**Background**

A freshwater laboratory samples lakes whose banks are reed, mud or private land. Launching a boat takes two people half a day. The laboratory needs an amphibious quadrotor with tilting rotors that flies out, settles on the lake, moves between sampling points and brings water home. It will build three a year in its own workshop and lend them to field stations, which must be able to repair them. The first is wanted for the coming season.

**Goals**

- Bring back two litres as two separate one-litre samples. Measure pH, oxygen, turbidity and conductivity in one, and keep the other for the laboratory.
- Draw water from 0.3 m below the surface.
- Fly 1.5 km out, travel for two minutes on the water, and fly back with both samples.
- On the water, cross floating weed and soft mud, and push horizontally with at least a fifth of the laden weight.
- Keep full thrust at 1.5 times the laden weight or more until landing.

**Constraints**

- Mass: 10 kg at most, with battery and without samples.
- Size ready to fly, with sampling gear stowed and blades spread: 1.40 m long, 1.35 m wide and 0.55 m high at most.
- It must float with both samples aboard and every drive off.
- It works outdoors in fresh water and spray. Water that gets in must run out, and must not reach the electronics.
- It takes the laboratory's four probes: 12 mm in diameter, with an M16 × 1.5 thread, and reaching 72 mm below their seat.
- Someone standing beside it must be able to stop all drives with one hand, away from the blades.
- Parts and workshop time, including a share of any tooling, should stay under €6,000 a craft without the probes.
- Field stations have hand tools only.

---

**What the lake asks of the craft**

I plan for 9 kg dry. With two litres that is 11 kg, or 108 N: 27 N a rotor in hover. The frame's worst case is 64 N a rotor, on a fresh pack before the current limit acts.

**Flying there and gliding about**

1. **An air cushion.** A boat hull with a water screw is simpler, but afloat this craft draws 40 to 50 mm, and a screw below that catches weed. A fan and a bag skirt lift the skids clear. Laden, the cushion needs about 375 Pa (108 N on 0.29 m²). An 8 inch fan should give some 500 Pa.

2. **Four single 17 inch propellers.** Hover power at a given thrust rises as diameter falls. I estimate 1,560 W laden; 13 inch propellers would take about 2,040 W, and the mission would use practically all of the pack's usable energy. The 17 inch ones make the craft 772 + 432 = 1,204 mm wide.

3. **Twelve cells, 44.4 V.** Everything at its peak draws 127 A. Six cells would need twice that through plug and leads for the same power. The pack is 4.5 Ah, or 200 Wh, of which I use 160.

4. **Each rotor tilts by itself.** Turning a whole beam would take one servo a pair, but the beam also ties two posts together, and both rotors would share one angle. Separate knuckles can steer. The front pair tilts forward to drive and the rear pair back to brake, 90 degrees each. Two rotors at 15 N give 30 / 108 = 0.28 of the weight. Full thrust would tip the craft: 2 × 56 × 0.405 = 45 N·m against 108 × 0.385 = 42. The flight controller therefore holds tilted rotors to 15 N.

**A hull that cannot fill**

5. **Closed foam cells between plywood.** A hollow shell is lighter until it leaks. The foam hull displaces about 17 litres up to the deck, against 11 kg laden. A dish under the fan turns the air into channels to both ends of the bag, and gutters drain it.

6. **A bolted H-frame.** Moulded carbon would save mass, but needs moulds that three craft a year can't pay for, and a station can't mend it. I use 25 × 1.2 mm 6061-T6 square tube with routed laminate gussets. Taking the lever from the post's axis, the beam sees 64 × 246 / 865 = 18 MPa, against a fatigue strength of some 95.

**Reaching the sample**

7. **A folding arm.** A pump on a loose line swings against the skirt. A rigid arm makes the craft 615 + 312 + 665 = 1,592 mm long, which is too much. Folded, it is 615 + 762 = 1,377 mm.

8. **A winch in place of a wrist motor.** While sampling, the wrist is under water. The last link therefore hangs on a free hinge, and a winch near the elbow lowers it. The servo's position feedback tells how much line is out, and so the depth while the line is taut.

**What each axis needs and has**

| Axis | Needs, N·m | Rated, N·m |
|---|---|---|
| Rotor, laden hover | 0.58 front, 0.62 rear (estimate) | 17 A × 0.045 = 0.77; 1.25 for 15 s |
| Tilt, motor lying level | 0.14 | 1.2 |
| Shoulder, arm stretched | 9.81 × (0.17 × 0.12 + 0.22 × 0.25 + 0.13 × 0.60) = 1.5 | 1.7 |
| Elbow | 0.5 | 1.2 |
| Winch, 5 N on a 10 mm radius | 0.05 | 0.5 |

Thrust passes through the tilt axis, so the servo doesn't carry it. Two 624 bearings on an M4 bolt do. An idler bush supports the shoulder opposite its servo.

**Keeping water and electronics apart**

9. **Two boxes, each with a tank and a board.** A welded bulkhead separates them, the board sits 44 mm above the box floor, the flight controller and radios only 14 mm, and scuppers drain leaks onto the deck. All four probes hang in the front tank. Hoses leave through the outer walls and never pass the boards.

10. **Battery at the stern, and the stop behind the blades.** The battery balances the arm, and the main plug is there too. On the battery tray the stop button would lie at least 149 mm ahead of the rear blades' aft edge, and the hand would have to reach in between their circles. The rear left foot therefore runs on as a boom. It carries the button 94 mm behind that edge, and 180 mm from the nearest blade circle in plan.

**Making**

At three a year, cost rules out moulds, except a simple forming tool for the boxes and one for the lids.

- Routed: plywood deck and bottom plate, foam core and float, laminate gussets, pads and shelves, polypropylene bulkheads.
- Sawn and drilled in jigs: beams, posts, feet, rails, crossbar, the last link's tube. The spruce skids are sawn.
- Vacuum formed in polypropylene, with 1.2 mm walls: boxes and lids. These need sloping walls.
- Printed: ABS knuckle blocks, yokes and pump holder; PETG tanks, clips and battery tray. Bearing seats are milled afterwards, and metal sleeves take the motor screws' squeeze.
- Laser-cut: 5052 fan bridge, cradles and cheeks, all but the cheeks then bent; acrylic covers; silicone gaskets; sponge seals.
- Milled or turned: 6061 hubs, caps, collars and wrist socket; acetal spool; brass idler bush and wrist sleeves; aluminium spacers and motor sleeves.
- Cut and sewn: coated-nylon skirt.
- Etched: the two FR4 boards.
- Bought: motors, propellers, servos, controllers, battery, radios, camera, pump, valve, probes, carbon tubes, bearings and fittings.

**Cables and hoses**

- One plug feeds the power board, which has a fuse and a keyed socket for each branch.
- Rotor leads run up inside the posts to controllers under the beams. Each controller also feeds its tilt servo.
- Pump hose and leads are tied along the arm, with a loop at the wrist.

**Assembly and service**

1. Press the T-nuts into the deck and the bottom plate from below, then bond core, float, bottom plate and skids, and fit the hull rods.
2. Sew the skirt into a ring and bond it on.
3. Fit feet, posts, gussets and crossbar.
4. Fit fan, valve, battery tray, stop button and boxes, then rails and beams. The button screws into a nut that the long foot's walls keep from turning.
5. Fit knuckles, motors and tilt servos.
6. Build the arm. Wind the line to the winch's end of travel before tying it to the last link.
7. Fit cables, hoses and battery; check directions and limits; fit propellers last.

Lids unclip by hand. Frame, motors and boards come off with keys, spanners, a screwdriver and a cutter for the cable ties. A motor's screws are under its yoke, so the tilt servo and the yoke come off first.

**Check against the brief**

- Two one-litre samples, one measured: capacity met, as each tank holds about 1.0 litre up to its level sensor; pumping to be tested.
- Depth 0.3 m: the geometry gives 0.36 m with the first link left at its stowed angle; to be tested. With a sealed tube the last link would outweigh the water that it displaces by only some 15 g, and a stiff hose may hold it up. A 3 mm cross hole near each end therefore lets the tube flood and drain, which adds 50 mm² × 261 mm, or 13 g of water, while it is under. That makes some 28 g; a dip with hose and leads on must show whether it is enough.
- Range: to be tested. Estimate at 40 km/h: 43 Wh out, 59 Wh back and 25 Wh gliding, 127 of 160 Wh.
- Weed and mud: to be tested.
- Push of 0.2: 0.28 by calculation; to be tested.
- Thrust of 1.5: estimated 2.08, and 1.9 at landing; to be tested on a thrust stand.
- Mass 10 kg: to be shown. I estimate 9.1 kg, but the main switch comes on top and leaves under a tenth in hand; weigh the first craft.
- Size: met, 1,377 × 1,204 × 487 mm against 1,400 × 1,350 × 550.
- Floating laden: met, with 11 kg on a hull of some 17 litres. The water stands 47 mm above the skids' underside, only 9 mm below the fan blades, so waves will reach them. A trial must show that the fan still starts and clears its duct; if not, its bridge must be raised.
- Spray and drainage: to be tested. The speed controllers, tilt servos and camera sit outside the boxes, and are therefore waterproof types. The fan's signal plug on the deck is an ordinary one, and must become a sealed type. A sealed controller sheds its heat less easily, so the heat run must check the controllers' cooling too.
- Probes: met; their tips end about 24 mm above the tank's floor.
- One-hand stop: missed in part. The button lies behind the rear blades, but it stops only the rotors and the fan, and through the flight controller. Only the main plug cuts the servos and the pump too, and for that the hand has to reach in between the rear blade circles. The button must work a main switch that cuts everything but can't drop out in flight. Still to be worked out are a type that breaks 127 A at 50.4 V, its place and weight, and what it does if the button's lead breaks.
- Repair with hand tools: met for the bolted frame, motors and boards; missed for the bonded hull, which goes back to the workshop. Each station gets a kit of cloth, glue and filler to patch tears and dents. For worse damage it needs a spare hull to bolt the frame to, which the laboratory has yet to be asked about.
- €6,000: not costed. Stock tube, routed sheet, formed boxes and bought drives serve it, but parts, hours and the forming tools' share must be added up before release.
- Coming season: not shown; the main switch and the tests above still need dates.

Laden hover asks 0.62 N·m of the rear motors. At 210 rpm/V they give 0.045 N·m an ampere, so their lasting 17 A gives 0.77. The 0.62 is an estimate, and a motor that burns out drops the craft: a heat run at laden hover must come before the first flight.

Still open: full thrust is limited to 15 s, and the lasting torque carries only 0.77 / 0.62 = 1.24 times the weight. The laboratory must say whether bursts will do until landing; otherwise the motors must be larger. The shoulder has little in hand, and hose and leads still take part of that: weigh them, and fit a stronger servo if the sum passes 1.7 N·m. The folded wrist lies just off the skirt, so the arm must move in a set order, which the payload board must enforce. Past 70 degrees of the wrist, the line runs over the spool's rim, which is drawn sharp and must be rounded.

**No flight without the main switch**

The model that follows doesn't have the main switch yet, and that holds up its release.

design.py (build123d, millimetres) builds the pieces and their assembly, and ends with product, the parts list, where each made piece names the folder of its shop programs. Its other words: bodies: what moves as one, the first standing still; joins: how the copies of a body hold; joints: a tree, each at 0 in the pose drawn; stops: copies that meet at the end of a range; couples: gears, screws, belts and cables; cables: drawn only; order: each copy with the way it comes from, and how far; show: about six seconds of the product at work; carries: the load of its use; yearly: how many are made in a year; spec: the ratings, loads, sizes and flows of such a product; drives: what moves each axis; tools: tool points with their payload; balances: it walks, flies, swims or balances. Part 1 of 4:

FILE: design.py
"""Amphibious water-sampling quadrotor: an H-frame with four tilting rotors on a bag-skirt hovercraft, with a folding pump arm.

The arm end is the front (+x), and the right side is -y.
"""
from functools import cache
from math import cos, radians, sin, tan

from build123d import *


M2_HOLE, M25_HOLE, M3_HOLE, M4_HOLE = 2.4, 2.9, 3.4, 4.5
EDGE_BREAK = 0.3  # at 45 degrees, on the open ends of beams, rails, crossbar and long foot, and on the fan bridge's cut edges

# ---- Hull
DECK_L, DECK_W, DECK_T, DECK_Z = 770, 400, 6, 100
FAN_OPENING = 210
HATCH_L, HATCH_W, HATCH_R, HATCH_Y = 118, 40, 5.5, 149
LASH_HOLE, LASH_X, LASH_Y = 4.5, 81, 15  # four lashing holes round each hatch
SKID_L, SKID_W, SKID_H, SKID_Y = 500, 16, 5.5, 78
BOTTOM_L, BOTTOM_W, BOTTOM_T, BOTTOM_R = 764, 394, 1.5, 10  # the float's outline too
CORE_L, CORE_W, CORE_T, CORE_R, FLOAT_T = 730, 364, 45, 15, 42
# The hull is a raft of closed cells, and holds no water. Afloat with the fan off, the water stands at 39 (47 with full tanks) and the fan's blades at 56.
DUCT_WALL, CHANNEL_W, CHANNEL_R = 10, 190, 8  # an air channel runs to each end
DISH_L, DISH_W, DISH_R, DISH_DEPTH, GUTTER_W = 290, 210, 70, 30, 20  # under the fan; its gutters drain it to both sides
WELL_L, WELL_W, WELL_DEPTH, LINER_PLAY = 176, 48, 8, 1  # under each hatch and its lashing holes
CORE_HOLE, RELIEF_D, RELIEF_DEPTH = 6, 17, 3  # holes for the rods and the wells' drains, and room for the feet's T-nuts
CELL_R, CELL_SKIN = 12, 4
# Closed air cells, and pockets under the deck, as (x from, x to, y from, y to)
FLOAT_CELLS = [(16, 147, 111, 191), (153, 247, 81, 191), (253, 317, 81, 167), (333, 376, 81, 191), (151, 260, -75, 75), (266, 376, -75, 75)]
CORE_CELLS = [(94, 266, 101, 168), (312, 358, 113, 167)]
UNDER_DISH, UNDER_WELL = [(3, 145, -72, 72)], [(16, 86, 118, 175)]
POCKET_DEPTH, DECK_POCKETS = 3, [(132, 262, -22, 90), (132, 262, -90, -55), (270, 364, -55, 55), (96, 266, -168, -120), (200, 266, 120, 168)]
T_NUTS, T_NUT_L, T_NUT_T = {3: (4, 13), 4: (5.5, 15)}, 5.5, 1  # barrel and flange
HULL_BOLT_SPREAD, ROD_L = 35, 135
DECK_UNDER = DECK_Z - DECK_T

# ---- Skirt
SKIRT_T, SKIRT_LAP, SKIRT_LEDGE, SKIRT_SLOPE = 0.3, 16, 2, 65  # the slack cloth is drawn taut
SKIRT_SHOULDER_R, SKIRT_HEM_R = 12, 12
# The bag lies flat under the hull as far as SKIRT_INSET from the deck's edge. Blown up, its 248 of free cloth round to R 53 and stand 12 below the skids.
SKIRT_INSET, SKIRT_RISE, SKIRT_TUCK_R = 96, 17, 6
AIR_HOLE, AIR_INSET, AIR_PITCH, AIR_HOLES_SIDE, AIR_HOLES_END = 16, 60, 56, 11, 5  # they feed the cushion
SKIRT_DRAIN, DRAIN_INSET = 8, 15  # between them, just inside the bag's lowest line
PLEAT_TOP, PLEAT_TIP, PLEAT_LAP, PLEAT_FOLD, PLEAT_R = 17, 66, 12, 104, 2

# ---- Frame
TUBE, TUBE_WALL, TUBE_R = 25, 1.2, 0.5
POST_X, POST_Y, POST_L, FOOT_L, BEAM_L = 290, 140, 225, 78, 826
GUSSET_W, GUSSET_H, GUSSET_T, GUSSET_NECK, GUSSET_R = 78, 80, 2, 38, 2
GUSSET_SPREAD, GUSSET_STEM_HOLES = 27, (44, 69)
BOOM_END, STOP_X, BOOM_LEAD_X = 615, 600, 350  # behind midships; the rear blades' aft edge is at 506
FOOT_SCREW_X, M3_ACCESS, M4_ACCESS = 8, 6.5, 8  # screws inside the tubes
RAIL, RAIL_WALL, RAIL_L, RAIL_Z = 12, 1, 606, 222
RAIL_SPACER_D, RAIL_SPACER_L = 6, RAIL - RAIL_WALL + TUBE - TUBE_WALL  # inside rail and post
CROSSBAR, CROSSBAR_L, CROSSBAR_Y = 20, 480, 30
LEAD_HOLE, LEAD_HOLE_Z, LEAD_SLOT_L, LEAD_SLOT_W, LEAD_SLOT_Z = 12, 191, 44, 14, 318  # a rotor's leads run up inside its post
RIVET_NUT_D, RIVET_NUT_L = 6, 10  # for two screws that stand inside the posts
POST_FOOT_Z = DECK_Z + TUBE
BEAM_Z = POST_FOOT_Z + POST_L + TUBE / 2
BEAM_TOP = BEAM_Z + TUBE / 2
RAIL_Y = POST_Y + (TUBE + RAIL) / 2
CROSSBAR_X, CROSSBAR_Z = POST_X + (TUBE + CROSSBAR) / 2, DECK_Z + GUSSET_NECK + CROSSBAR / 2
CROSSBAR_SCREW_Z = CROSSBAR_Z + 3

# ---- Standard servo: 40 x 20 case, ear holes 48 x 10, 25-tooth spline
SERVO_L, SERVO_W, SERVO_H, SERVO_NOSE = 40, 20, 40, 10
EAR_L, EAR_W, EAR_T, EAR_DROP, EAR_PITCH, EAR_SPREAD = 7, 18, 2.5, 10, 48, 10
SPLINE_D, SPLINE_TOP, SPLINE_ROOT = 5.9, 4.5, 8
HORN_TOP, HORN_T, HORN_SEAT = 7.5, 2.5, 5.5
ROUND_HORN_D, ROUND_HORN_R, METAL_HORN_D, METAL_HORN_R = 36, 15, 20, 7
SERVO_MID = SERVO_NOSE - SERVO_L / 2
EAR_HOLES = [(SERVO_MID + s * EAR_PITCH / 2, t * EAR_SPREAD / 2) for s in (1, -1) for t in (1, -1)]

# ---- Knuckles
ROTOR_Y, TILT_RANGE = 386, 90
TILT_H = SERVO_L - SERVO_NOSE
TILT_Z = BEAM_TOP + TILT_H
YOKE_W, YOKE_L, YOKE_LEG, YOKE_PLATE, YOKE_DROP, YOKE_DISC, YOKE_R, YOKE_CHAMFER = 32, 50, 7.2, 8, 22, 37, 4, 2
BLOCK_L, BLOCK_TOP, BLOCK_BOSS, BLOCK_RELIEF, BLOCK_SILL = 34, 26, 20, 11, 19.5
BLOCK_SCREW_Y, INSERT_HOLE, INSERT_L, BEARING_GRIP = 9, 5, 8, 0.08  # the inserts' knurl is 0.6 larger than their hole
BEARING_BORE, BEARING_D, BEARING_W, BEARING_INNER, BEARING_SHOULDER = 4, 13, 5, 6.9, 11  # 624
PIVOT_HOLE, PIVOT_HEAD, PIVOT_SINK, SPACER_D = 4.2, 7.6, 4.2, 6
SPACER_L = BLOCK_L - 2 * BEARING_W
MOTOR_PAD_T = 2  # laminate, which keeps the motor's heat off the yoke
SLEEVE_D, SLEEVE_BORE, SLEEVE_FLANGE, SLEEVE_FLANGE_T, SLEEVE_SINK, SLEEVE_PLAY = 5, 3.2, 8, 1, 3, 0.3  # the motor's screws clamp through metal
YOKE_TOP = BLOCK_TOP + YOKE_PLATE
MOTOR_SEAT = YOKE_TOP + MOTOR_PAD_T
EAR_SLOT_L, EAR_SLOT_W = 20, 3  # the servo's lower ear stands in the beam
TILT_SERVO_Y = -YOKE_L / 2 - HORN_TOP
EAR_SLOT_Y = ROTOR_Y + TILT_SERVO_Y - EAR_DROP - EAR_T / 2

# ---- Motors and propellers: four M3 on a 25 circle, two M3 at 12 for the hub
MOTOR_D, MOTOR_H, FAN_MOTOR_D, FAN_MOTOR_H = 50, 34, 35, 32
MOTOR_PCD, MOTOR_BASE, MOTOR_SHAFT, HUB_PITCH = 25, 5, 5, 12
MOTOR_BEARING_D, MOTOR_BEARING_W, TEETH, MAGNETS = 11, 4, 12, 14
HUB_L, HUB_W, HUB_PLATE, HUB_GAP, BLADE_PIVOT = 52, 19, 2.5, 5, 19
# Blades, at even steps from root to tip: chord, thickness, pitch angle
BLADE_ROOT, BLADE_TIP = 20, 216
BLADE = [(9, 4.4, 0), (12, 4.2, 12), (28, 3.8, 21), (42, 3.4, 21), (43, 3.1, 19), (39, 2.9, 16), (36, 2.6, 14), (33, 2.4, 12),
         (30, 2.2, 11), (27, 2, 10), (24, 1.8, 9), (22, 1.7, 8), (19, 1.5, 8), (16, 1.4, 7), (12, 1.2, 7)]
FAN_BLADE_ROOT, FAN_BLADE_TIP = 5, 101  # 8 x 4.5 inch
FAN_BLADE = [(8, 4, 25), (16, 3, 28), (22, 2.6, 25), (23, 2.3, 20), (21, 2, 16), (16, 1.6, 13), (9, 1.2, 10)]
FAN_COLLET, FAN_HUB_D, FAN_HUB_H = 2, 14, 8
ROTOR_ANGLES = (52, 43, 56, 41)
BRIDGE_L, BRIDGE_W, BRIDGE_H, BRIDGE_T, BRIDGE_R = 270, 40, 22, 1.5, 1.5
BRIDGE_SCREW_X, BRIDGE_SCREW_Y, SHAFT_RELIEF = 122, 9, 9
ESC_L, ESC_W, ESC_T, ESC_Y = 75, 22, 12, 242
ESC_SOCKET_L, ESC_SOCKET_W, ESC_SOCKET_T = 8, 16, 8  # supply at one end, motor at the other
FAN_ESC_L, FAN_ESC_W, FAN_ESC_T, FAN_ESC_X = 90, 22, 9, -78
PACK_VOLTS, ROTOR_AMPS, FAN_AMPS = 44.4, 28, 13  # twelve cells, and the limits that the controllers keep

# ---- Boxes and what they hold
BOX_X, BOX_H, BOX_T, BOX_R, BOX_FOOT_R = 204, 113, 1.2, 18, 6
BOX_FLOOR, BOX_MOUTH, BOX_RIM, RIM_R, RIM_T = (106, 248), (116, 272), (132, 288), 26, 1.5
LID_T, LID_PLUG, LID_PANEL, LID_DEPTH, LID_RISE = 1.2, (112, 268), (84, 240), 5, 4
SEAL_W, SEAL_T, SEAL_SQUEEZE, SEAL_GRIP = 6.5, 2, 0.6, 1.5  # soft sponge, stretched round the lid's plug; it also keeps the clips tight
CLIP_L, CLIP_Y, CLIP_BACK, CLIP_T, CLIP_BARB, CLIP_LEG, CLIP_WALL_GAP, CLIP_NOTCH, NOTCH_R = 36, 80, 1.6, 1, 0.8, 7, 0.3, 2, 1.6
PORT_D, PORT_Z, INNER_PORT_Y, OUTER_PORT_Y, GROMMET_GRIP = 30, 86, 98, 60, 0.9
BULKHEAD_Y, BULKHEAD_T, BULKHEAD_H, BULKHEAD_NOTCH = 37, 1.5, 108.5, (20, 5)  # between the tank and the electrics
SCUPPER_D, SCUPPER_Y, WEEP_D, WEEP_Y = 8, (-40, 15), 3, 95  # what leaks in runs out onto the deck
TANK_W, TANK_L, TANK_H, TANK_WALL, TANK_R, TANK_Y = 93, 144, 93, 1.6, 12, -46  # one litre up to the level sensor
TANK_LIP, TANK_BOSS, TANK_PILOT, TANK_EDGE, TANK_PITCH, BAFFLE_Y = 4, 8, 2.3, 5.5, 36, 30
TANK_EAR_X, TANK_EAR_Y, TANK_EAR_T = 22, TANK_L / 2 + 5.5, 3.6
DRAIN_Y, DRAIN_Z, DRAIN_BOSS, DRAIN_THREAD_L, COCK_NECK, COCK_D, COCK_L = -49, 6, 14, 8, 10, 12, 34  # M8 cock at the tank's floor
DRAIN_CORE = 6.6  # printed at this size, then drilled and tapped
GASKET_T, GASKET_SQUEEZE, COVER_T, STEM_PLAY = 1.5, 0.3, 3, 0.4
PROBE_D, PROBE_L, PROBE_THREAD, STEM_D, STEM_L, LEVEL_L, FITTING_H = 12, 72, 16, 8, 11, 12, 11  # M16 x 1.5 and M8 stems
STEM_NUTS = {STEM_D: (13, 4), PROBE_THREAD: (22, 5)}  # across flats, and thick
HOSE_D, BARB_D, BARB_BORE, BARB_Z, BARB_L = 7, 5.4, 3.6, 6, 18  # hose 7 x 5
PROBE_X, PROBE_Y, LEVEL_AT, INLET_AT, VENT_AT = 16, 46, (14, 0), (-20, 16), (-20, -8)
VALVE_AT, VALVE_W, VALVE_H, VALVE_SCREW, VALVE_REACH = (175, 150), 28, 16, 10.5, 24  # on the deck, away from the boards
BOARD_L, BOARD_W, BOARD_T, BOARD_R, BOARD_Y, BOARD_HOLE, BOARD_SCREW = 90, 72, 1.6, 3, 79, 3.2, (41, 32)
STUD_H, PILLAR_H, SHELF_T = 12, 30, 2  # the boards lie uppermost, with their plugs and fuses under the lid
LID_Z = BOX_H + SEAL_T - SEAL_SQUEEZE
SHELF_TOP = BOX_T + STUD_H + SHELF_T
BOARD_TOP = SHELF_TOP + PILLAR_H + BOARD_T
COVER_TOP = BOX_T + TANK_H + GASKET_T - GASKET_SQUEEZE + COVER_T
# Where the leads meet the two boards
BATTERY_PADS, BATTERY_PAD_HOLE, XT60_PITCH = [(0, 7), (0, -3)], 4.4, 7.2
POWER_SOCKETS = {"front left": (33, 22), "front right": (33, 8), "fan": (33, -6), "rear left": (-33, 22), "rear right": (-33, 8), "bench": (-33, -6)}
POWER_PLUGS = {"payload": (34, -19), "controller": (-22, -30)}
PAYLOAD_PLUGS = {"supply": (37, 22), "link": (37, 13), "valve": (37, 6.5), "radio": (37, 0), "video": (37, -6), "probe 1": (37, -12), "probe 2": (37, -18.5), "level 1": (37, -25),
                 "shoulder": (-37, 23), "elbow": (-37, 12), "winch": (-37, 3), "pump": (-37, -4), "probe 3": (-37, -11), "probe 4": (27, 11), "level 2": (27, 2.5)}

# ---- Battery: it lies behind the rear box, where it balances the arm
BATTERY_AT, BATTERY_W, BATTERY_L, BATTERY_H, BATTERY_PLAY = (-311, 8), 86, 140, 52, 1
SOCKET_X, SOCKET_BLOCK, MAIN_PLUG, PLUG_DEPTH = 18, (16, 30, 16), (24, 12, 22), 7  # AS150U, its mouth facing aft
TRAY_T, FENCE_T, FENCE_H, FENCE_L, FENCE_LEAD_IN, TRAY_EAR, TRAY_SCREW = 4, 2, 16, 18, 4, 12, (30, 78)
STRAP_W, STRAP_Y, STRAP_GROOVE = 16, 35, 1.2
BUTTON_D, BUTTON_L = 16, 18
TRAY_W, TRAY_L = (size + 2 * (BATTERY_PLAY + FENCE_T) for size in (BATTERY_W, BATTERY_L))

# ---- Arm
LINK1, LINK2, LINK3 = 237, 129, 299
LINK1_D, LINK2_D, LINK3_D, LINK_WALL = 16, 12, 10, 1
FLOOD_HOLE, FLOOD_X = 3, (39, 276)  # along link 3, just clear of socket and pump holder
LINK1_ANGLE, LINK2_ANGLE, LINK3_ANGLE = -12.5, 28, 1  # from level; link 2 is folded back
SHOULDER_H, SHEET_T, SHEET_R = 15, 3, 3
HUB_LEN, HUB_WIDTH, HUB_R, HUB_RISE, HUB_SADDLE, HUB_SINK = 34, 28, 11, 18, 9, 5.5
CLAMP_GAP, CLAMP_SCREW, CAP_H, CAP_CHAMFER, CAP_LEDGE, CAP_NOTCH = 0.4, (12, 11), 11, 6, 4.5, 6.4
BUSH_D, BUSH_FLANGE, BUSH_FLANGE_T, BUSH_BORE, CHEEK_GAP, IDLER_W = 5, 8, 1, 3.1, 1, 16
BUSH_L, BUSH_PLAY = CHEEK_GAP + SHEET_T + 0.3, 0.12
CRADLE_SCREWS_Y, CRADLE_END, TAB_W, SERVO_PLAY = (21, 48), 55, 8.7, 0.3
COLLAR_L, COLLAR_R, COLLAR_LUG, COLLAR_DROP, COLLAR_FILLET, COLLAR_SLIT = 18, 9, 10, 22.5, 3, 1
COLLAR_SCREWS, ROOT_COLLAR_X = (13, 19.5), 50
WRIST_DROP, CHEEK_W, CHEEK_T, WRIST_RANGE = 29, 10, 1.5, 120
WRIST_STOP_X, WRIST_OVERRUN, CHEEK_EAR_W = 14, 15, 7.5  # a second sleeve stops link 3 short of the spool, but past the winch's end of travel
SOCKET_W, SOCKET_EYE, SOCKET_D, SOCKET_TAIL, SOCKET_NECK, SOCKET_L, SOCKET_PLAY = 9.4, 11, 14, 4.6, 8, 28, 0.2
WINCH_X, WINCH_Y, WINCH_DROP, WINCH_RANGE = 55, -50, 21, 2050  # 5.7 turns pay out 330 of line
SPOOL_D, SPOOL_L, SPOOL_FLANGE, SPOOL_CORE, LINE_WOUND, KNOT_X = 57, 32, 2, 17, 20, 237
LINE_HOLE, LINE_HOLE_R = 2, 10  # the line is knotted behind the outer flange
SPOOL_BOSS = 4  # the horn's screws end in it, so that the flange along which the line runs is smooth
PUMP_D, PUMP_H, PUMP_LEAN, PUMP_SCREW_X, HOLDER_D, HOLDER_H, HOLDER_DROP, HOLDER_REACH = 34, 28, 8, 9, 30, 18, 10, 19
ARM_SERVO_Y = HUB_WIDTH / 2 + HORN_TOP
CRADLE_Y = -ARM_SERVO_Y - EAR_DROP - EAR_T
LINK2_Y = CRADLE_Y - SHEET_T - COLLAR_LUG / 2
TIE_W, TIE_T = 3, 0.9

X, Y, Z = Vector(1, 0, 0), Vector(0, 1, 0), Vector(0, 0, 1)
UP, DOWN = (Align.CENTER, Align.CENTER, Align.MIN), (Align.CENTER, Align.CENTER, Align.MAX)
CUT = Mode.SUBTRACT
CORNERS = [(1, -1), (1, 1), (-1, -1), (-1, 1)]
STATIONS = ["front right", "front left", "rear right", "rear left"]


def four(x, y):
    return [(sx * x, sy * y) for sx, sy in CORNERS]


def toward(point, way):
    """A place at point whose z runs along way."""
    return Plane(origin=point, z_dir=way).location


def drill(holes):
    """Holes as (mouth, direction, diameter, depth)."""
    for mouth, way, d, depth in holes:
        with Locations(toward(mouth, way)):
            Cylinder(d / 2, depth, align=UP, mode=CUT)


def drill_down(spots, d, top, depth):
    drill([((x, y, top), -Z, d, depth) for x, y in spots])


def slab(length, width, radius, z=0):
    """A rounded rectangle at height z."""
    with BuildSketch(Plane.XY.offset(z)) as outline:
        RectangleRounded(length, width, radius)
    return outline.sketch


# ================================================================ Hull

HULL_BOLTS = [(sx * (POST_X + i * HULL_BOLT_SPREAD), sy * (POST_Y + j * HULL_BOLT_SPREAD)) for sx, sy in CORNERS for i, j in ((1, 1), (-1, 1), (1, -1))]
FOOT_SCREWS = [(x + s * FOOT_SCREW_X, y) for x, y in four(POST_X, POST_Y) for s in (1, -1)]
BRIDGE_SCREWS = four(BRIDGE_SCREW_X, BRIDGE_SCREW_Y)
LASH_HOLES = [(x, s * HATCH_Y + y) for s in (1, -1) for x, y in four(LASH_X, LASH_Y)]
STUDS = [(x, BOARD_Y + y) for x, y in four(*BOARD_SCREW)]
TANK_BOLTS = [(s * TANK_EAR_X, TANK_Y + TANK_EAR_Y) for s in (1, -1)]
BOX_BOLTS = [(s * (x - BOX_X), s * y) for s in (1, -1) for x, y in STUDS + TANK_BOLTS]
TRAY_SCREWS = [(BATTERY_AT[0] + x, BATTERY_AT[1] + y) for x, y in four(*TRAY_SCREW)]
VALVE_HOLES = [(s * VALVE_SCREW, -s * VALVE_SCREW) for s in (1, -1)]
VALVE_SCREWS = [(VALVE_AT[0] + x, VALVE_AT[1] + y) for x, y in VALVE_HOLES]
DECK_NUTS = BRIDGE_SCREWS + BOX_BOLTS + TRAY_SCREWS + VALVE_SCREWS
POCKETS = [[s * edge for edge in pocket] for s in (1, -1) for pocket in DECK_POCKETS]
WELLS = [(-WELL_L / 2, WELL_L / 2, s * HATCH_Y - WELL_W / 2, s * HATCH_Y + WELL_W / 2) for s in (1, -1)]
WELL_DRAINS = [(0, s * HATCH_Y) for s in (1, -1)]
MOTOR_SCREWS = four(*[MOTOR_PCD / 2 * cos(radians(45))] * 2)


def rooms(rows):
    """Rounded rectangles, each by its two sides in x and in y."""
    with BuildSketch() as outlines:
        for x0, x1, y0, y1 in rows:
            with Locations(((x0 + x1) / 2, (y0 + y1) / 2)):
                RectangleRounded(abs(x1 - x0), abs(y1 - y0), CELL_R)
    return outlines.sketch


def all_round(cells):
    """Mirrored into all four quarters."""
    return rooms([(sx * x0, sx * x1, sy * y0, sy * y1) for x0, x1, y0, y1 in cells for sx, sy in CORNERS if sy > 0 or y0 > 0])


def make_deck():
    with BuildPart() as deck:
        Box(DECK_L, DECK_W, DECK_T, align=UP)
        with BuildSketch():
            Circle(FAN_OPENING / 2)
            with Locations((0, HATCH_Y), (0, -HATCH_Y)):
                RectangleRounded(HATCH_L, HATCH_W, HATCH_R)
        extrude(amount=DECK_T, mode=CUT)
        extrude(rooms(POCKETS), POCKET_DEPTH, mode=CUT)
        drill_down(HULL_BOLTS, M4_HOLE, DECK_T, DECK_T)
        drill_down(LASH_HOLES, LASH_HOLE, DECK_T, DECK_T)
        drill_down(FOOT_SCREWS, T_NUTS[4][0], DECK_T, DECK_T)
        drill_down(DECK_NUTS, T_NUTS[3][0], DECK_T, DECK_T)
    return deck.part


def make_core():
    """The upper foam slab: two side blocks and the fan's duct between them. The air goes down the duct, under its wall, and along the channels into the bag."""
    with BuildPart() as core:
        with BuildSketch() as outline:
            RectangleRounded(CORE_L, CORE_W, CORE_R)
            Rectangle(CORE_L, CHANNEL_W, mode=CUT)
            Circle(FAN_OPENING / 2 + DUCT_WALL)
            fillet(outline.vertices().filter_by(lambda v: abs(abs(v.Y) - CHANNEL_W / 2) < 0.01), CHANNEL_R)
            Circle(FAN_OPENING / 2, mode=CUT)
            add(all_round(CORE_CELLS), mode=CUT)
        extrude(amount=CORE_T)
        extrude(Pos(0, 0, CORE_T) * rooms(WELLS), -WELL_DEPTH, mode=CUT)
        extrude(all_round(UNDER_WELL), CORE_T - WELL_DEPTH - CELL_SKIN, mode=CUT)
        drill_down(HULL_BOLTS + WELL_DRAINS, CORE_HOLE, CORE_T, CORE_T)
        drill_down(FOOT_SCREWS, RELIEF_D, CORE_T, RELIEF_DEPTH)
    return core.part


def make_float():
    """The lower foam slab. The bottom plate closes its cells; what falls into the dish runs out by the gutters, through the bag."""
    with BuildPart() as raft:
        extrude(slab(BOTTOM_L, BOTTOM_W, BOTTOM_R), FLOAT_T)
        extrude(all_round(FLOAT_CELLS), FLOAT_T - CELL_SKIN, mode=CUT)
        extrude(all_round(UNDER_DISH), FLOAT_T - DISH_DEPTH - CELL_SKIN, mode=CUT)
        with BuildSketch(Plane.XY.offset(FLOAT_T)):
            RectangleRounded(DISH_L, DISH_W, DISH_R)
            Rectangle(GUTTER_W, BOTTOM_W)
        extrude(amount=-DISH_DEPTH, mode=CUT)
        drill_down(HULL_BOLTS, CORE_HOLE, FLOAT_T, FLOAT_T)
    return raft.part


def make_hatch_liner():
    """Skirt cloth on the foam under a hatch."""
    with BuildPart() as liner:
        extrude(slab(WELL_L - 2 * LINER_PLAY, WELL_W - 2 * LINER_PLAY, CELL_R), SKIRT_T)
        Hole(CORE_HOLE / 2)
    return liner.part


def make_bottom_plate():
    with BuildPart() as plate:
        extrude(slab(BOTTOM_L, BOTTOM_W, BOTTOM_R), BOTTOM_T)
        drill_down(HULL_BOLTS, T_NUTS[4][0], BOTTOM_T, BOTTOM_T)
    return plate.part


def make_skid():
    with BuildPart() as skid:
        with BuildSketch(Plane.XZ):
            Polygon((-SKID_L / 2 - SKID_H / 2, SKID_H / 2), (-SKID_L / 2 + SKID_H / 2, -SKID_H / 2),
                    (SKID_L / 2 - SKID_H / 2, -SKID_H / 2), (SKID_L / 2 + SKID_H / 2, SKID_H / 2), align=None)
        extrude(amount=SKID_W / 2, both=True)
    return skid.part


# ================================================================ Skirt

def skirt_steps():
    """The bag's section along its middle, from the deck round to the bottom plate: (straight, inner radius, turn to the right)."""
    slope, rise = radians(SKIRT_SLOPE), radians(SKIRT_RISE)
    shoulder, hem, tuck = (r + SKIRT_T / 2 for r in (SKIRT_SHOULDER_R, SKIRT_HEM_R, SKIRT_TUCK_R))
    wall = (DECK_UNDER - SKIRT_T - shoulder * (1 - cos(slope)) - hem * (1 + cos(slope))) / sin(slope)
    strip = (SKID_H - SKIRT_T - 2 * tuck * (1 - cos(rise))) / sin(rise)
    floor = SKIRT_LEDGE + (shoulder - hem) * sin(slope) + wall * cos(slope) + SKIRT_INSET - strip * cos(rise) - 2 * tuck * sin(rise)
    return [(SKIRT_LAP + SKIRT_LEDGE, SKIRT_SHOULDER_R, SKIRT_SLOPE), (wall, SKIRT_HEM_R, 180 - SKIRT_SLOPE),
            (floor, SKIRT_TUCK_R, SKIRT_RISE), (strip, SKIRT_TUCK_R, -SKIRT_RISE), (SKIRT_LAP - 1, 0, 0)]


def skirt_holes(count):
    """In the bag's floor, as (place along the panel, distance inside the deck's edge, diameter)."""
    return [((k - (n - 1) / 2) * AIR_PITCH, inset, d) for n, inset, d in ((count, AIR_INSET, AIR_HOLE), (count + 1, DRAIN_INSET, SKIRT_DRAIN)) for k in range(n)]


def skirt_points(out=0.0, parts=2):
    """For each step the start, then points along its bend, as (distance from the deck's edge, height); out is toward the outside."""
    here, way, steps = Vector(-SKIRT_LAP, DECK_UNDER - SKIRT_T / 2), X, []
    for straight, radius, turn in skirt_steps():
        row = [here + Z.cross(way) * out]
        here += way * straight
        row.append(here + Z.cross(way) * out)
        arm = Z.cross(way) * (radius + SKIRT_T / 2) * (1 if turn > 0 else -1)
        centre, heading = here - arm, way
        for k in range(1, parts + 1 if turn else 0):
            here, way = centre + arm.rotate(Axis.Z, -turn * k / parts), heading.rotate(Axis.Z, -turn * k / parts)
            row.append(here + Z.cross(way) * out)
        steps.append(row)
    return steps


def skirt_panel(length, holes):
    """One side of the bag, mitred at both ends, with the holes that feed the cushion."""
    inside, outside = skirt_points(-SKIRT_T / 2), skirt_points(SKIRT_T / 2)
    with BuildPart() as panel:
        with BuildSketch(Plane.YZ):
            with BuildLine():
                for row in inside + outside:
                    Line(*row[:2])
                    if row[2:]:
                        ThreePointArc(*row[1:])
                Line(inside[0][0], outside[0][0])
                Line(inside[-1][-1], outside[-1][-1])
            make_face()
        extrude(amount=length, both=True)
        with BuildSketch():
            Polygon(*[(s * (length / 2 + u), u) for s, u in ((-1, 150), (-1, -150), (1, -150), (1, 150))], align=None)
        extrude(amount=DECK_Z, both=True, mode=Mode.INTERSECT)
        drill([((x, -inset, 0), Z, d, SKIRT_T) for x, inset, d in skirt_holes(holes)])
    return panel.part


def make_skirt_side():
    return skirt_panel(DECK_L, AIR_HOLES_SIDE)


def make_skirt_end():
    return skirt_panel(DECK_W, AIR_HOLES_END)


def pleat_layout():
    """The front left pleat: its plane on the side panel, the length of its fold, and the free corners of its lap and its wing."""
    top, hem = skirt_points(1.5 * SKIRT_T)[1][:2]
    spread = lambda z: top.X + (top.Y - z) / tan(radians(SKIRT_SLOPE))
    on_side = lambda beyond, z: Vector(DECK_L / 2 + beyond, DECK_W / 2 + spread(z), z)
    apex, tip = on_side(PLEAT_TOP, top.Y), on_side(PLEAT_TIP, SKIRT_HEM_R)
    plane = Plane(apex, x_dir=tip - apex, z_dir=(0, -sin(radians(SKIRT_SLOPE)), -cos(radians(SKIRT_SLOPE))))
    lap = [plane.to_local_coords(on_side(-PLEAT_LAP, z)) for z in (SKIRT_HEM_R, top.Y)]
    wing = pleat_wing(plane.location)
    normal = Vector(sin(radians(SKIRT_SLOPE)), 0, cos(radians(SKIRT_SLOPE)))
    clear = (wing.origin - Vector(DECK_L / 2 + top.X, 0, top.Y)).dot(normal)
    reach = lambda x: -(clear + wing.x_dir.dot(normal) * x) / wing.y_dir.dot(normal)
    height = lambda x: (wing.origin + wing.x_dir * x + wing.y_dir * reach(x)).Z
    last = (height(0) - hem.Y + 4) / (height(0) - height(1))
    return plane, (tip - apex).length, [(p.X, p.Y) for p in lap], [(last, reach(last)), (0, reach(0))]


def pleat_wing(place=Location()):
    return Plane(place * Pos(0, 0, PLEAT_R + SKIRT_T) * Rot(X=PLEAT_FOLD) * Pos(0, 0, -PLEAT_R - SKIRT_T))


def make_pleat_left():
    """The pointed fold that covers a corner seam."""
    _, fold, lap, wing = pleat_layout()
    with BuildPart() as pleat:
        with BuildSketch():
            Polygon(*lap[::-1], (fold, 0), (0, 0), align=None)
        extrude(amount=SKIRT_T, dir=Z)
        with BuildSketch(Plane.XZ):
            Rectangle(fold, SKIRT_T, align=(Align.MIN, Align.MIN))
        revolve(axis=Axis((0, 0, PLEAT_R + SKIRT_T), X), revolution_arc=PLEAT_FOLD)
        with BuildSketch(pleat_wing()):
            Polygon((0, 0), (fold, 0), *wing, align=None)
        extrude(amount=SKIRT_T, dir=pleat_wing().z_dir)
    return pleat.part


def make_pleat_right():
    with BuildPart() as pleat:
        mirror(make_pleat_left(), Plane.XZ)
    return pleat.part


# ================================================================ Frame

def across(axis, size, spots, d):
    """Holes through both walls of a square tube."""
    return [(Vector(spot) + axis * size / 2, -axis, d, size) for spot in spots]


def stepped(middle, way, size, d, access):
    """A screw hole in the wall toward way, and a larger one opposite for the head or a spacer, so that the tube isn't crushed."""
    return [(Vector(middle) + way * s * size / 2, -s * way, hole, 5) for s, hole in ((1, d), (-1, access))]


def one_wall(size, spots, side, d, access):
    """The same in a tube's top (side 1) or bottom."""
    return [hole for x, y in spots for hole in stepped((x, y, 0), side * Z, size, d, access)]


STEM_HOLES = [z for h in GUSSET_STEM_HOLES for z in (h - TUBE, POST_L + TUBE - h)]
BEAM_HOLES = (across(X, TUBE, [(0, s * POST_Y + t * GUSSET_SPREAD, 0) for s, t in CORNERS], M3_HOLE)
              + one_wall(TUBE, [(0, s * ROTOR_Y + t * BLOCK_SCREW_Y) for s, t in CORNERS], 1, M4_HOLE, M4_ACCESS))
FOOT_HOLES = (across(Y, TUBE, [(s * GUSSET_SPREAD, 0, 0) for s in (1, -1)], M3_HOLE)
              + one_wall(TUBE, [(s * FOOT_SCREW_X, 0) for s in (1, -1)], -1, M4_HOLE, M4_ACCESS))
RAIL_HOLES = [hole for s in (1, -1) for hole in stepped((s * POST_X, 0, 0), Y, RAIL, M3_HOLE, RAIL_SPACER_D + 0.2)]
CROSSBAR_HOLES = (one_wall(CROSSBAR, [(0, y - CROSSBAR_Y) for y in CRADLE_SCREWS_Y], 1, M3_HOLE, M3_ACCESS)
                  + across(Z, CROSSBAR, [(x, y, 0) for x, y in ((5, 165), (-5, 170), (0, 230))], M3_HOLE)  # spare holes at the left end
                  + [((-CROSSBAR / 2, s * POST_Y - CROSSBAR_Y, CROSSBAR_SCREW_Z - CROSSBAR_Z), X, RIVET_NUT_D, 4) for s in (1, -1)])
GUSSET_HOLES = [(s * GUSSET_SPREAD, TUBE / 2) for s in (1, -1)] + [(0, h) for h in GUSSET_STEM_HOLES]


def square_tube(plane, size, wall, length, holes):
    with BuildPart() as tube:
        with BuildSketch(plane):
            RectangleRounded(size, size, TUBE_R)
            Rectangle(size - 2 * wall, size - 2 * wall, mode=CUT)
        extrude(amount=length)
        drill(holes)
    return tube.part


def make_beam():
    with BuildPart() as beam:
        add(square_tube(Plane.ZX.offset(-BEAM_L / 2), TUBE, TUBE_WALL, BEAM_L, BEAM_HOLES))
        with BuildSketch(Plane.XY.offset(TUBE / 2)):
            with Locations((0, EAR_SLOT_Y), (0, -EAR_SLOT_Y)):
                SlotOverall(EAR_SLOT_L, EAR_SLOT_W)
        extrude(amount=-2 * TUBE_WALL, mode=CUT)
    return beam.part


def post_holes(outward):
    """Midships lies toward -x."""
    top_holes = [(0, 0, z) for z in STEM_HOLES[1::2]]
    return (across(Y, TUBE, [(0, 0, z) for z in STEM_HOLES[::2]], M3_HOLE) + across(X, TUBE, top_holes, M3_HOLE)
            + [(Vector(at) - outward * TUBE / 2, outward, M3_HOLE, 5) for at in top_holes]
            + stepped((0, 0, RAIL_Z - POST_FOOT_Z), -outward, TUBE, M3_HOLE, RAIL_SPACER_D + 0.2)
            + stepped((0, 0, CROSSBAR_SCREW_Z - POST_FOOT_Z), X, TUBE, M4_HOLE, M4_ACCESS)
            + [((-TUBE / 2, 0, LEAD_HOLE_Z - POST_FOOT_Z), X, LEAD_HOLE, 5)])


def lead_slot(outward):
    with BuildSketch(Plane(outward * TUBE / 2 + Z * (LEAD_SLOT_Z - POST_FOOT_Z), x_dir=Z, z_dir=outward)) as slot:
        SlotOverall(LEAD_SLOT_L, LEAD_SLOT_W)
    return slot.sketch


def post(outward):
    with BuildPart() as tube:
        add(square_tube(Plane.XY, TUBE, TUBE_WALL, POST_L, post_holes(outward)))
        extrude(lead_slot(outward), -2 * TUBE_WALL, mode=CUT)
    return tube.part


def make_post_right():
    """Front right and, turned round, rear left."""
    return post(-Y)


def make_post_left():
    return post(Y)


def make_foot():
    return square_tube(Plane.YZ.offset(-FOOT_L / 2), TUBE, TUBE_WALL, FOOT_L, FOOT_HOLES)


def make_long_foot():
    """The rear left foot, which runs on behind the blades and carries the stop button. The button's nut can't turn between its walls."""
    holes = [((POST_X - STOP_X, 0, TUBE / 2), -Z, BUTTON_D + STEM_PLAY, 5), ((POST_X - BOOM_LEAD_X, -TUBE / 2, 0), Y, LEAD_HOLE, 5)]
    return square_tube(Plane.YZ.offset(POST_X - BOOM_END), TUBE, TUBE_WALL, BOOM_END - POST_X + FOOT_L / 2, FOOT_HOLES + holes)


def make_rail():
    return square_tube(Plane.YZ.offset(-RAIL_L / 2), RAIL, RAIL_WALL, RAIL_L, RAIL_HOLES)


def make_rail_spacer():
    """The rail's bolt clamps through it, and so doesn't crush the tubes."""
    return sleeve(RAIL_SPACER_D, M3_HOLE, RAIL_SPACER_L)


def make_crossbar():
    return square_tube(Plane.ZX.offset(-CROSSBAR_L / 2), CROSSBAR, TUBE_WALL, CROSSBAR_L, CROSSBAR_HOLES)


def make_gusset():
    half = [(GUSSET_W / 2, 0), (GUSSET_W / 2, TUBE), (GUSSET_SPREAD, TUBE), (TUBE / 2, GUSSET_NECK), (TUBE / 2, GUSSET_H)]
    with BuildPart() as gusset:
        with BuildSketch() as outline:
            Polygon(*half, *[(-x, y) for x, y in half[::-1]], align=None)
            fillet(outline.vertices(), GUSSET_R)
        extrude(amount=GUSSET_T)
        drill_down(GUSSET_HOLES, M3_HOLE, GUSSET_T, GUSSET_T)
    return gusset.part


# ================================================================ Knuckles (origin on the tilt axis, +y outboard)

def make_knuckle_block_a():
    """The fixed half. Its square shoulder, at -x, stops the yoke upright."""
    with BuildPart() as block:
        with BuildSketch(Plane.XZ):
            with BuildLine():
                crown = (TUBE / 2, (BLOCK_TOP ** 2 - TUBE ** 2 / 4) ** 0.5 - 1)
                Polyline((-3, BLOCK_TOP), (-TUBE / 2, BLOCK_TOP), (-TUBE / 2, -TILT_H), (TUBE / 2, -TILT_H), crown)
                RadiusArc(crown, (-3, BLOCK_TOP), -1.5 * BLOCK_TOP)
            make_face()
        extrude(amount=BLOCK_L / 2, both=True)
        with BuildSketch(Plane.XZ.offset(BLOCK_L / 2)):  # room for the horn's screws
            with Locations((0, -BLOCK_SILL)):
                Rectangle(TUBE, BLOCK_TOP + BLOCK_SILL, align=(Align.CENTER, Align.MIN))
            Circle(BLOCK_BOSS / 2, mode=CUT)
        extrude(amount=-BLOCK_RELIEF, mode=CUT)
        drill([((0, s * BLOCK_L / 2, 0), -s * Y, BEARING_D - BEARING_GRIP, BEARING_W) for s in (1, -1)])
        drill([((0, BLOCK_L / 2, 0), -Y, BEARING_SHOULDER, BLOCK_L)])
        with Locations([toward((0, s * BLOCK_L / 2, 0), -s * Y) for s in (1, -1)]):  # lead-in
            Cone(BEARING_D / 2 + 0.4, BEARING_D / 2 - 0.2, 0.6, align=UP, mode=CUT)
        drill([((0, s * BLOCK_SCREW_Y, -TILT_H), Z, INSERT_HOLE, INSERT_L + 1) for s in (1, -1)])
    return block.part


def make_knuckle_block_b():
    with BuildPart() as block:
        mirror(make_knuckle_block_a(), Plane.YZ)
    return block.part


def make_yoke():
    """The moving half: the motor's seat on two legs; the round leg takes the servo's horn."""
    with BuildPart() as yoke:
        with Locations((0, 0, BLOCK_TOP)):
            Box(YOKE_W, YOKE_L, YOKE_PLATE, align=UP)
        with BuildSketch(Plane.XZ.offset(-YOKE_L / 2)) as leg:
            with Locations((0, -YOKE_DROP)):
                Rectangle(YOKE_W, YOKE_DROP + BLOCK_TOP, align=(Align.CENTER, Align.MIN))
            fillet(leg.vertices().group_by(Axis.Y)[0], YOKE_R)
        extrude(amount=YOKE_LEG)
        with BuildSketch(Plane.XZ.offset(YOKE_L / 2)):
            Rectangle(YOKE_W, BLOCK_TOP, align=(Align.CENTER, Align.MIN))
            Circle(YOKE_DISC / 2)
        extrude(amount=-YOKE_LEG)
        chamfer(yoke.edges().filter_by(Axis.X).group_by(Axis.Z)[-1], YOKE_CHAMFER)
        boss = YOKE_L / 2 - YOKE_LEG - BLOCK_L / 2
        for s in (1, -1):  # the legs bear on the bearings' inner rings only
            with Locations(toward((0, s * BLOCK_L / 2, 0), s * Y)):
                Cone(BEARING_INNER / 2, BEARING_INNER / 2 + boss, boss, align=UP)
        drill([((0, -YOKE_L / 2, 0), Y, PIVOT_HOLE, YOKE_L), ((0, -YOKE_L / 2, 0), Y, PIVOT_HEAD, PIVOT_SINK)])
        drill([((s * ROUND_HORN_R, -YOKE_L / 2, 0), Y, M2_HOLE, YOKE_LEG) for s in (1, -1)])
        drill_down([(0, 0)], SHAFT_RELIEF, YOKE_TOP, YOKE_PLATE)
        drill_down(MOTOR_SCREWS, SLEEVE_D + SLEEVE_PLAY, YOKE_TOP, YOKE_PLATE)
        drill([((x, y, BLOCK_TOP), Z, SLEEVE_FLANGE + SLEEVE_PLAY, SLEEVE_SINK) for x, y in MOTOR_SCREWS])
    return yoke.part


def make_motor_pad():
    with BuildPart() as pad:
        extrude(slab(YOKE_W, YOKE_L - 2 * YOKE_CHAMFER, YOKE_R), MOTOR_PAD_T)
        Hole(SHAFT_RELIEF / 2)
        drill_down(MOTOR_SCREWS, M3_HOLE, MOTOR_PAD_T, MOTOR_PAD_T)
    return pad.part


def make_motor_sleeve():
    """Takes a motor screw's squeeze, so that the yoke's plastic can neither split nor creep loose."""
    with BuildPart() as bush:
        Cylinder(SLEEVE_FLANGE / 2, SLEEVE_FLANGE_T, align=UP)
        Cylinder(SLEEVE_D / 2, YOKE_PLATE - SLEEVE_SINK, align=DOWN)
        Hole(SLEEVE_BORE / 2)
    return bush.part


def sleeve(d, bore, length):
    with BuildPart() as ring:
        with BuildSketch():
            Circle(d / 2)
            Circle(bore / 2, mode=CUT)
        extrude(amount=length)
    return ring.part


def make_pivot_spacer():
    return sleeve(SPACER_D, PIVOT_HOLE, SPACER_L)


def bend_section(t, r, height):
    """The section of a flange that rises from the edge of a sheet: the bend starts at the origin and runs toward +x."""
    with BuildSketch() as section:
        with Locations((0, r + t)):
            Circle(r + t)
            Circle(r, mode=CUT)
        Rectangle(r + t, r + t, align=(Align.MIN, Align.MIN), mode=Mode.INTERSECT)
        with Locations((r, r + t)):
            Rectangle(t, height - r - t, align=(Align.MIN, Align.MIN))
    return section.sketch


def flange(middle, outward, width, t, r, height):
    plane = Plane(middle, x_dir=outward, z_dir=outward.cross(Z))
    extrude(plane * bend_section(t, r, height), width / 2, both=True)


def make_fan_bridge():
    web = BRIDGE_W - 2 * (BRIDGE_T + BRIDGE_R)
    with BuildPart() as bridge:
        Box(BRIDGE_L, web, BRIDGE_T, align=UP)
        for s in (1, -1):
            flange((0, s * web / 2, 0), s * Y, BRIDGE_L, BRIDGE_T, BRIDGE_R, BRIDGE_H)
        drill_down(BRIDGE_SCREWS + MOTOR_SCREWS, M3_HOLE, BRIDGE_T, BRIDGE_T)
        drill_down([(0, 0)], SHAFT_RELIEF, BRIDGE_T, BRIDGE_T)
    return bridge.part


# ================================================================ Boxes and tanks

def box_wall_x(z):
    return (BOX_FLOOR[0] + (BOX_MOUTH[0] - BOX_FLOOR[0]) * z / BOX_H) / 2


PORTS = [(s * box_wall_x(PORT_Z), y, PORT_Z) for s, y in ((1, INNER_PORT_Y), (-1, OUTER_PORT_Y))]
BARB_LEVEL = COVER_TOP + BARB_Z
# In the outer wall, as (y, z, diameter): the two hoses, the drain cock, the scuppers, and a weep hole under the electrics
WALL_HOLES = [*[(TANK_Y + y, BARB_LEVEL, HOSE_D) for _, y in (INLET_AT, VENT_AT)], (TANK_Y + DRAIN_Y, BOX_T + DRAIN_Z, COCK_NECK + 1),
              *[(y, BOX_T + SCUPPER_D / 2 + 0.5, SCUPPER_D) for y in SCUPPER_Y], (WEEP_Y, BOX_T + WEEP_D, WEEP_D)]
BOX_HOLES = ([((x, y, 0), Z, M3_HOLE, 3) for x, y in STUDS + TANK_BOLTS]
             + [((x + s, y, z), -s * X, PORT_D, 6) for s, (x, y, z) in zip((1, -1), PORTS)]
             + [((-box_wall_x(z) - 1, y, z), X, d, 7) for y, z, d in WALL_HOLES])
CLIPS_AT = four(BOX_RIM[0] / 2 - CLIP_NOTCH, CLIP_Y)


def box_body(inset):
    """The tub's outside, or with inset the room in it."""
    with BuildPart() as body:
        loft([slab(w - 2 * inset, l - 2 * inset, BOX_R - inset, z) for (w, l), z in ((BOX_FLOOR, inset), (BOX_MOUTH, BOX_H))])
        fillet(body.edges().group_by(Axis.Z)[0], BOX_FOOT_R - inset)
    return body.part


def rim(z):
    """The outline of box and lid, with a notch for each clip."""
    with BuildSketch(Plane.XY.offset(z)) as outline:
        RectangleRounded(*BOX_RIM, RIM_R)
        with Locations(four(BOX_RIM[0] / 2, CLIP_Y)):
            RectangleRounded(2 * CLIP_NOTCH, CLIP_L + 2 * NOTCH_R, NOTCH_R, mode=CUT)
    return outline.sketch

def make_box():
    with BuildPart() as box:
        add(box_body(0))
        extrude(rim(BOX_H), -RIM_T)
        add(box_body(BOX_T), mode=CUT)
        drill(BOX_HOLES)
    return box.part


def make_bulkhead():
    """Welded across the tub; the sensors' leads pass over it, in the notch."""
    half = lambda z: BOX_FLOOR[0] / 2 - BOX_T + (BOX_MOUTH[0] - BOX_FLOOR[0]) / 2 * (z - BOX_T) / (BOX_H - BOX_T)
    with BuildPart() as wall:
        with BuildSketch() as outline:
            Polygon(*[(s * half(z), z) for s, z in ((-1, BOX_T), (1, BOX_T), (1, BULKHEAD_H), (-1, BULKHEAD_H))], align=None)
            fillet(outline.vertices().group_by(Axis.Y)[0], BOX_FOOT_R - BOX_T)
            with Locations((0, BULKHEAD_H)):
                RectangleRounded(BULKHEAD_NOTCH[0], 2 * BULKHEAD_NOTCH[1], BOARD_R, mode=CUT)
        extrude(amount=BULKHEAD_T)
    return wall.part


def make_lid_seal():
    with BuildPart() as seal:
        with BuildSketch():
            length, width = (size - SEAL_GRIP for size in LID_PLUG)
            RectangleRounded(length + 2 * SEAL_W, width + 2 * SEAL_W, BOX_R - 2 + SEAL_W)
            RectangleRounded(length, width, BOX_R - 2, mode=CUT)
        extrude(amount=SEAL_T)
    return seal.part


def lid_body(inset):
    """What lies above the lid's underside, or with inset above its top: a plug that enters the tub, and a raised panel."""
    plug, panel = 0.8 * inset, 0.6 * inset  # the wall is as thick on the slopes as on the flats
    with BuildPart() as body:
        extrude(rim(inset), 3 * LID_T - inset)
        loft([slab(LID_PLUG[0] - 2 * d, LID_PLUG[1] - 2 * d, BOX_R - 2 - d, z) for d, z in ((plug + 1, inset - LID_DEPTH), (plug, inset))])
        loft([slab(LID_PANEL[0] + 2 * d, LID_PANEL[1] + 2 * d, 8 + d, z)
              for d, z in ((panel + 2, inset - LID_DEPTH), (panel, inset - LID_DEPTH + LID_RISE))], mode=CUT)
    return body.part


def make_lid():
    with BuildPart() as lid:
        add(lid_body(0))
        add(lid_body(LID_T), mode=CUT)
    return lid.part


def make_lid_clip():
    """Slides over rim, seal and lid, in their notch, and squeezes the seal. Its leg lies on the box's wall, so that it can't roll off;
    the barb on its leaf drops into the lid's recess, and is lifted with a nail."""
    jaw, under, band = LID_Z - BOX_H + LID_T, -RIM_T, CLIPS_AT[0][0] - LID_PLUG[0] / 2 + LID_T
    wall = lambda depth, out=0: (box_wall_x(BOX_H + under - depth) + CLIP_WALL_GAP - CLIPS_AT[0][0] + out, under - depth)
    with BuildPart() as clip:
        with BuildSketch():
            Polygon((CLIP_BACK, under - CLIP_BACK), (CLIP_BACK, jaw + CLIP_T), (-band - 2.5, jaw + CLIP_T), (-band - 2.5, jaw + 0.4), (-band - 0.5, jaw - CLIP_BARB),
                    (-band, jaw - CLIP_BARB), (-band, jaw), (0, jaw), (0, under), wall(0, 1), wall(0.5), wall(CLIP_LEG), wall(CLIP_LEG, CLIP_BACK), wall(CLIP_BACK, CLIP_BACK), align=None)
        extrude(amount=CLIP_L / 2, both=True)
    return clip.part


PROBES_AT = four(PROBE_X, PROBE_Y)
DRAIN_TAP = ((-TANK_W / 2, DRAIN_Y, DRAIN_Z), X, STEM_D, DRAIN_THREAD_L)
TANK_SCREWS = [*four(TANK_W / 2 - TANK_EDGE, TANK_PITCH / 2), *four(TANK_W / 2 - TANK_EDGE, 1.5 * TANK_PITCH), *four(TANK_PITCH / 2, TANK_L / 2 - TANK_EDGE)]


def make_tank():
    room = (TANK_W - 2 * TANK_WALL, TANK_L - 2 * TANK_WALL, TANK_R - TANK_WALL)
    mouth = (TANK_W - 2 * TANK_LIP, TANK_L - 2 * TANK_LIP, TANK_R - TANK_LIP)
    with BuildPart() as tank:
        extrude(slab(TANK_W, TANK_L, TANK_R), TANK_H)
        loft([slab(*room, TANK_WALL), slab(*room, TANK_H - 6), slab(*mouth, TANK_H - 2), slab(*mouth, TANK_H)], ruled=True, mode=CUT)
        for at in map(Vector, TANK_SCREWS):  # each boss grows out of the wall
            outward, root = (X * at.X if abs(at.X) > TANK_PITCH else Y * at.Y).normalized(), TANK_EDGE - TANK_WALL / 2
            with BuildSketch(Plane(at + Z * TANK_H, x_dir=outward, z_dir=outward.cross(Z))):
                Polygon((root, 0), (-TANK_BOSS / 2, 0), (-TANK_BOSS / 2, -14), (root, -26), align=None)
            extrude(amount=TANK_BOSS / 2, both=True)
        with BuildSketch(Plane.XZ.offset(BAFFLE_Y), Plane.XZ.offset(-BAFFLE_Y)):  # baffles, with a limber hole
            Rectangle(TANK_W - TANK_WALL, 0.75 * TANK_H, align=(Align.CENTER, Align.MIN))
            Polygon((-10, TANK_WALL), (10, TANK_WALL), (0, 14), align=None, mode=CUT)
        extrude(amount=0.6, both=True)
        with BuildSketch():
            with Locations([(x, TANK_EAR_Y - 4) for x, _ in TANK_BOLTS]):
                RectangleRounded(12, 15, 3)
            Rectangle(TANK_W, TANK_L - TANK_WALL, mode=CUT)
        extrude(amount=TANK_EAR_T)
        with Locations((-TANK_W / 2, DRAIN_Y, 0)):
            Box(DRAIN_THREAD_L, DRAIN_BOSS, DRAIN_BOSS, align=(Align.MIN, Align.CENTER, Align.MIN))
        drill([(*DRAIN_TAP[:2], DRAIN_CORE, DRAIN_THREAD_L)])
        drill_down([(x, TANK_EAR_Y) for x, _ in TANK_BOLTS], M3_HOLE, TANK_EAR_T, TANK_EAR_T)
        drill_down(TANK_SCREWS, TANK_PILOT, TANK_H, 12)
    return tank.part


def tank_top(thickness, play, probes=()):
    """Each fitting's nut draws the gasket up against the cover."""
    with BuildPart() as top:
        extrude(slab(TANK_W, TANK_L, TANK_R), thickness)
        drill_down(probes, PROBE_THREAD + play, thickness, thickness)
        drill_down([LEVEL_AT, INLET_AT, VENT_AT], STEM_D + play, thickness, thickness)
        drill_down(TANK_SCREWS, M3_HOLE, thickness, thickness)
    return top.part


def make_tank_gasket():
    return tank_top(GASKET_T, 0)


def make_tank_cover():
    """For the rear tank, which keeps its water for the laboratory."""
    return tank_top(COVER_T, STEM_PLAY)


def make_probe_gasket():
    return tank_top(GASKET_T, 0, PROBES_AT)


def make_probe_cover():
    """For the front tank, in which all four probes read the same water."""
    return tank_top(COVER_T, STEM_PLAY, PROBES_AT)


def make_payload_board():
    with BuildPart() as board:
        extrude(slab(BOARD_L, BOARD_W, BOARD_R), BOARD_T)
        drill_down(four(*BOARD_SCREW), BOARD_HOLE, BOARD_T, BOARD_T)
    return board.part


def make_power_board():
    """The same outline, with holes for the battery's leads."""
    with BuildPart() as board:
        add(make_payload_board())
        drill_down(BATTERY_PADS, BATTERY_PAD_HOLE, BOARD_T, BOARD_T)
    return board.part


def make_shelf():
    with BuildPart() as shelf:
        extrude(slab(BOARD_L, BOARD_W, BOARD_R), SHELF_T)
        drill_down(four(*BOARD_SCREW), M3_HOLE, SHELF_T, SHELF_T)
    return shelf.part


def make_battery_tray():
    """Four corner fences with a lead-in, open between them so that water runs off; two straps pass under it."""
    room = lambda more, z: slab(BATTERY_W + 2 * (BATTERY_PLAY + more), BATTERY_L + 2 * (BATTERY_PLAY + more), BOARD_R + more, z)
    with BuildPart() as tray:
        extrude(room(FENCE_T, 0), FENCE_H)
        loft([room(0, TRAY_T), room(0, FENCE_H - FENCE_LEAD_IN), room(FENCE_T / 2, FENCE_H)], ruled=True, mode=CUT)
        with BuildSketch(Plane.XY.offset(TRAY_T)):
            Rectangle(TRAY_W, TRAY_L - 2 * FENCE_L)
            Rectangle(TRAY_W - 2 * FENCE_L, TRAY_L)
        extrude(amount=FENCE_H, mode=CUT)
        with BuildSketch():
            with Locations([(x, y - (TRAY_EAR / 4 if y > 0 else -TRAY_EAR / 4)) for x, y in four(*TRAY_SCREW)]):
                RectangleRounded(TRAY_EAR, 1.5 * TRAY_EAR, BOARD_R)
        extrude(amount=TRAY_T)
        with BuildSketch():  # windows
            RectangleRounded(TRAY_W - 24, 2 * STRAP_Y - STRAP_W - 10, BOARD_R)
            with Locations([(0, s * (STRAP_Y + STRAP_W / 2 + TRAY_L / 2 - 3) / 2) for s in (1, -1)]):
                RectangleRounded(TRAY_W - 24, TRAY_L / 2 - STRAP_Y - STRAP_W / 2 - 13, BOARD_R)
        extrude(amount=TRAY_T, mode=CUT)
        with Locations((0, STRAP_Y), (0, -STRAP_Y)):
            Box(TRAY_W, STRAP_W + 1, STRAP_GROOVE, align=UP, mode=CUT)
        drill_down(four(*TRAY_SCREW), M3_HOLE, TRAY_T, TRAY_T)
    return tray.part


# ================================================================ Arm

TAB_Y = ARM_SERVO_Y + EAR_DROP  # the shoulder servo's ears bear here
IDLER_Y = -HUB_WIDTH / 2 - CHEEK_GAP
SHOULDER_TABS = [-SERVO_MID + s * (SERVO_L / 2 + SERVO_PLAY + TAB_W / 2) for s in (1, -1)]
SHOULDER_TAB_H, IDLER_H = SHOULDER_H + SERVO_W / 2, SHOULDER_H + 7
SHOULDER_TAPS = [((-x, TAB_Y, SHOULDER_H + z), -Y, 3, SHEET_T) for x, z in EAR_HOLES] + [((0, y, 0), Z, 3, SHEET_T) for y in CRADLE_SCREWS_Y]
IDLER_BORE = ((0, IDLER_Y - SHEET_T, SHOULDER_H), Y, BUSH_D, SHEET_T)


def shoulder_base():
    """The flat part of the shoulder cradle."""
    bend, half = SHEET_T + SHEET_R, IDLER_W / 2
    right, left, edge = SHOULDER_TABS[0] + TAB_W / 2, SHOULDER_TABS[1] - TAB_W / 2, TAB_Y - bend
    return [(-half, IDLER_Y + SHEET_R), (half, IDLER_Y + SHEET_R), (half, -4), (right, edge - 10), (right, edge), (right - TAB_W, edge),
            (right - TAB_W, edge - 2), (half, edge - 2), (half, CRADLE_END), (-half, CRADLE_END), (-half, edge - 2),
            (left + TAB_W, edge - 2), (left + TAB_W, edge), (left, edge), (left, edge - 10), (-half, 4)]


def make_shoulder_cradle():
    with BuildPart() as cradle:
        with BuildSketch():
            Polygon(*shoulder_base(), align=None)
        extrude(amount=SHEET_T)
        for x in SHOULDER_TABS:
            flange((x, TAB_Y - SHEET_T - SHEET_R, 0), Y, TAB_W, SHEET_T, SHEET_R, SHOULDER_TAB_H)
        flange((0, IDLER_Y + SHEET_R, 0), -Y, IDLER_W, SHEET_T, SHEET_R, IDLER_H)
        drill(SHOULDER_TAPS + [IDLER_BORE])
    return cradle.part


WINCH_TAB_X = WINCH_X - EAR_DROP - EAR_T  # the winch servo's ears bear here
WINCH_TABS = [-SERVO_MID - WINCH_DROP + s * (SERVO_L / 2 + SERVO_PLAY + TAB_W / 2) for s in (1, -1)]
WINCH_TAB_H = CRADLE_Y - WINCH_Y + SERVO_W / 2
ELBOW_TAPS = ([((x, y, 0), Z, 3, SHEET_T) for x, y in EAR_HOLES]
              + [((WINCH_TAB_X, -x - WINCH_DROP, CRADLE_Y - WINCH_Y + y), -X, 3, SHEET_T) for x, y in EAR_HOLES])
ELBOW_HOLES = [(-ROOT_COLLAR_X, -drop) for drop in COLLAR_SCREWS]
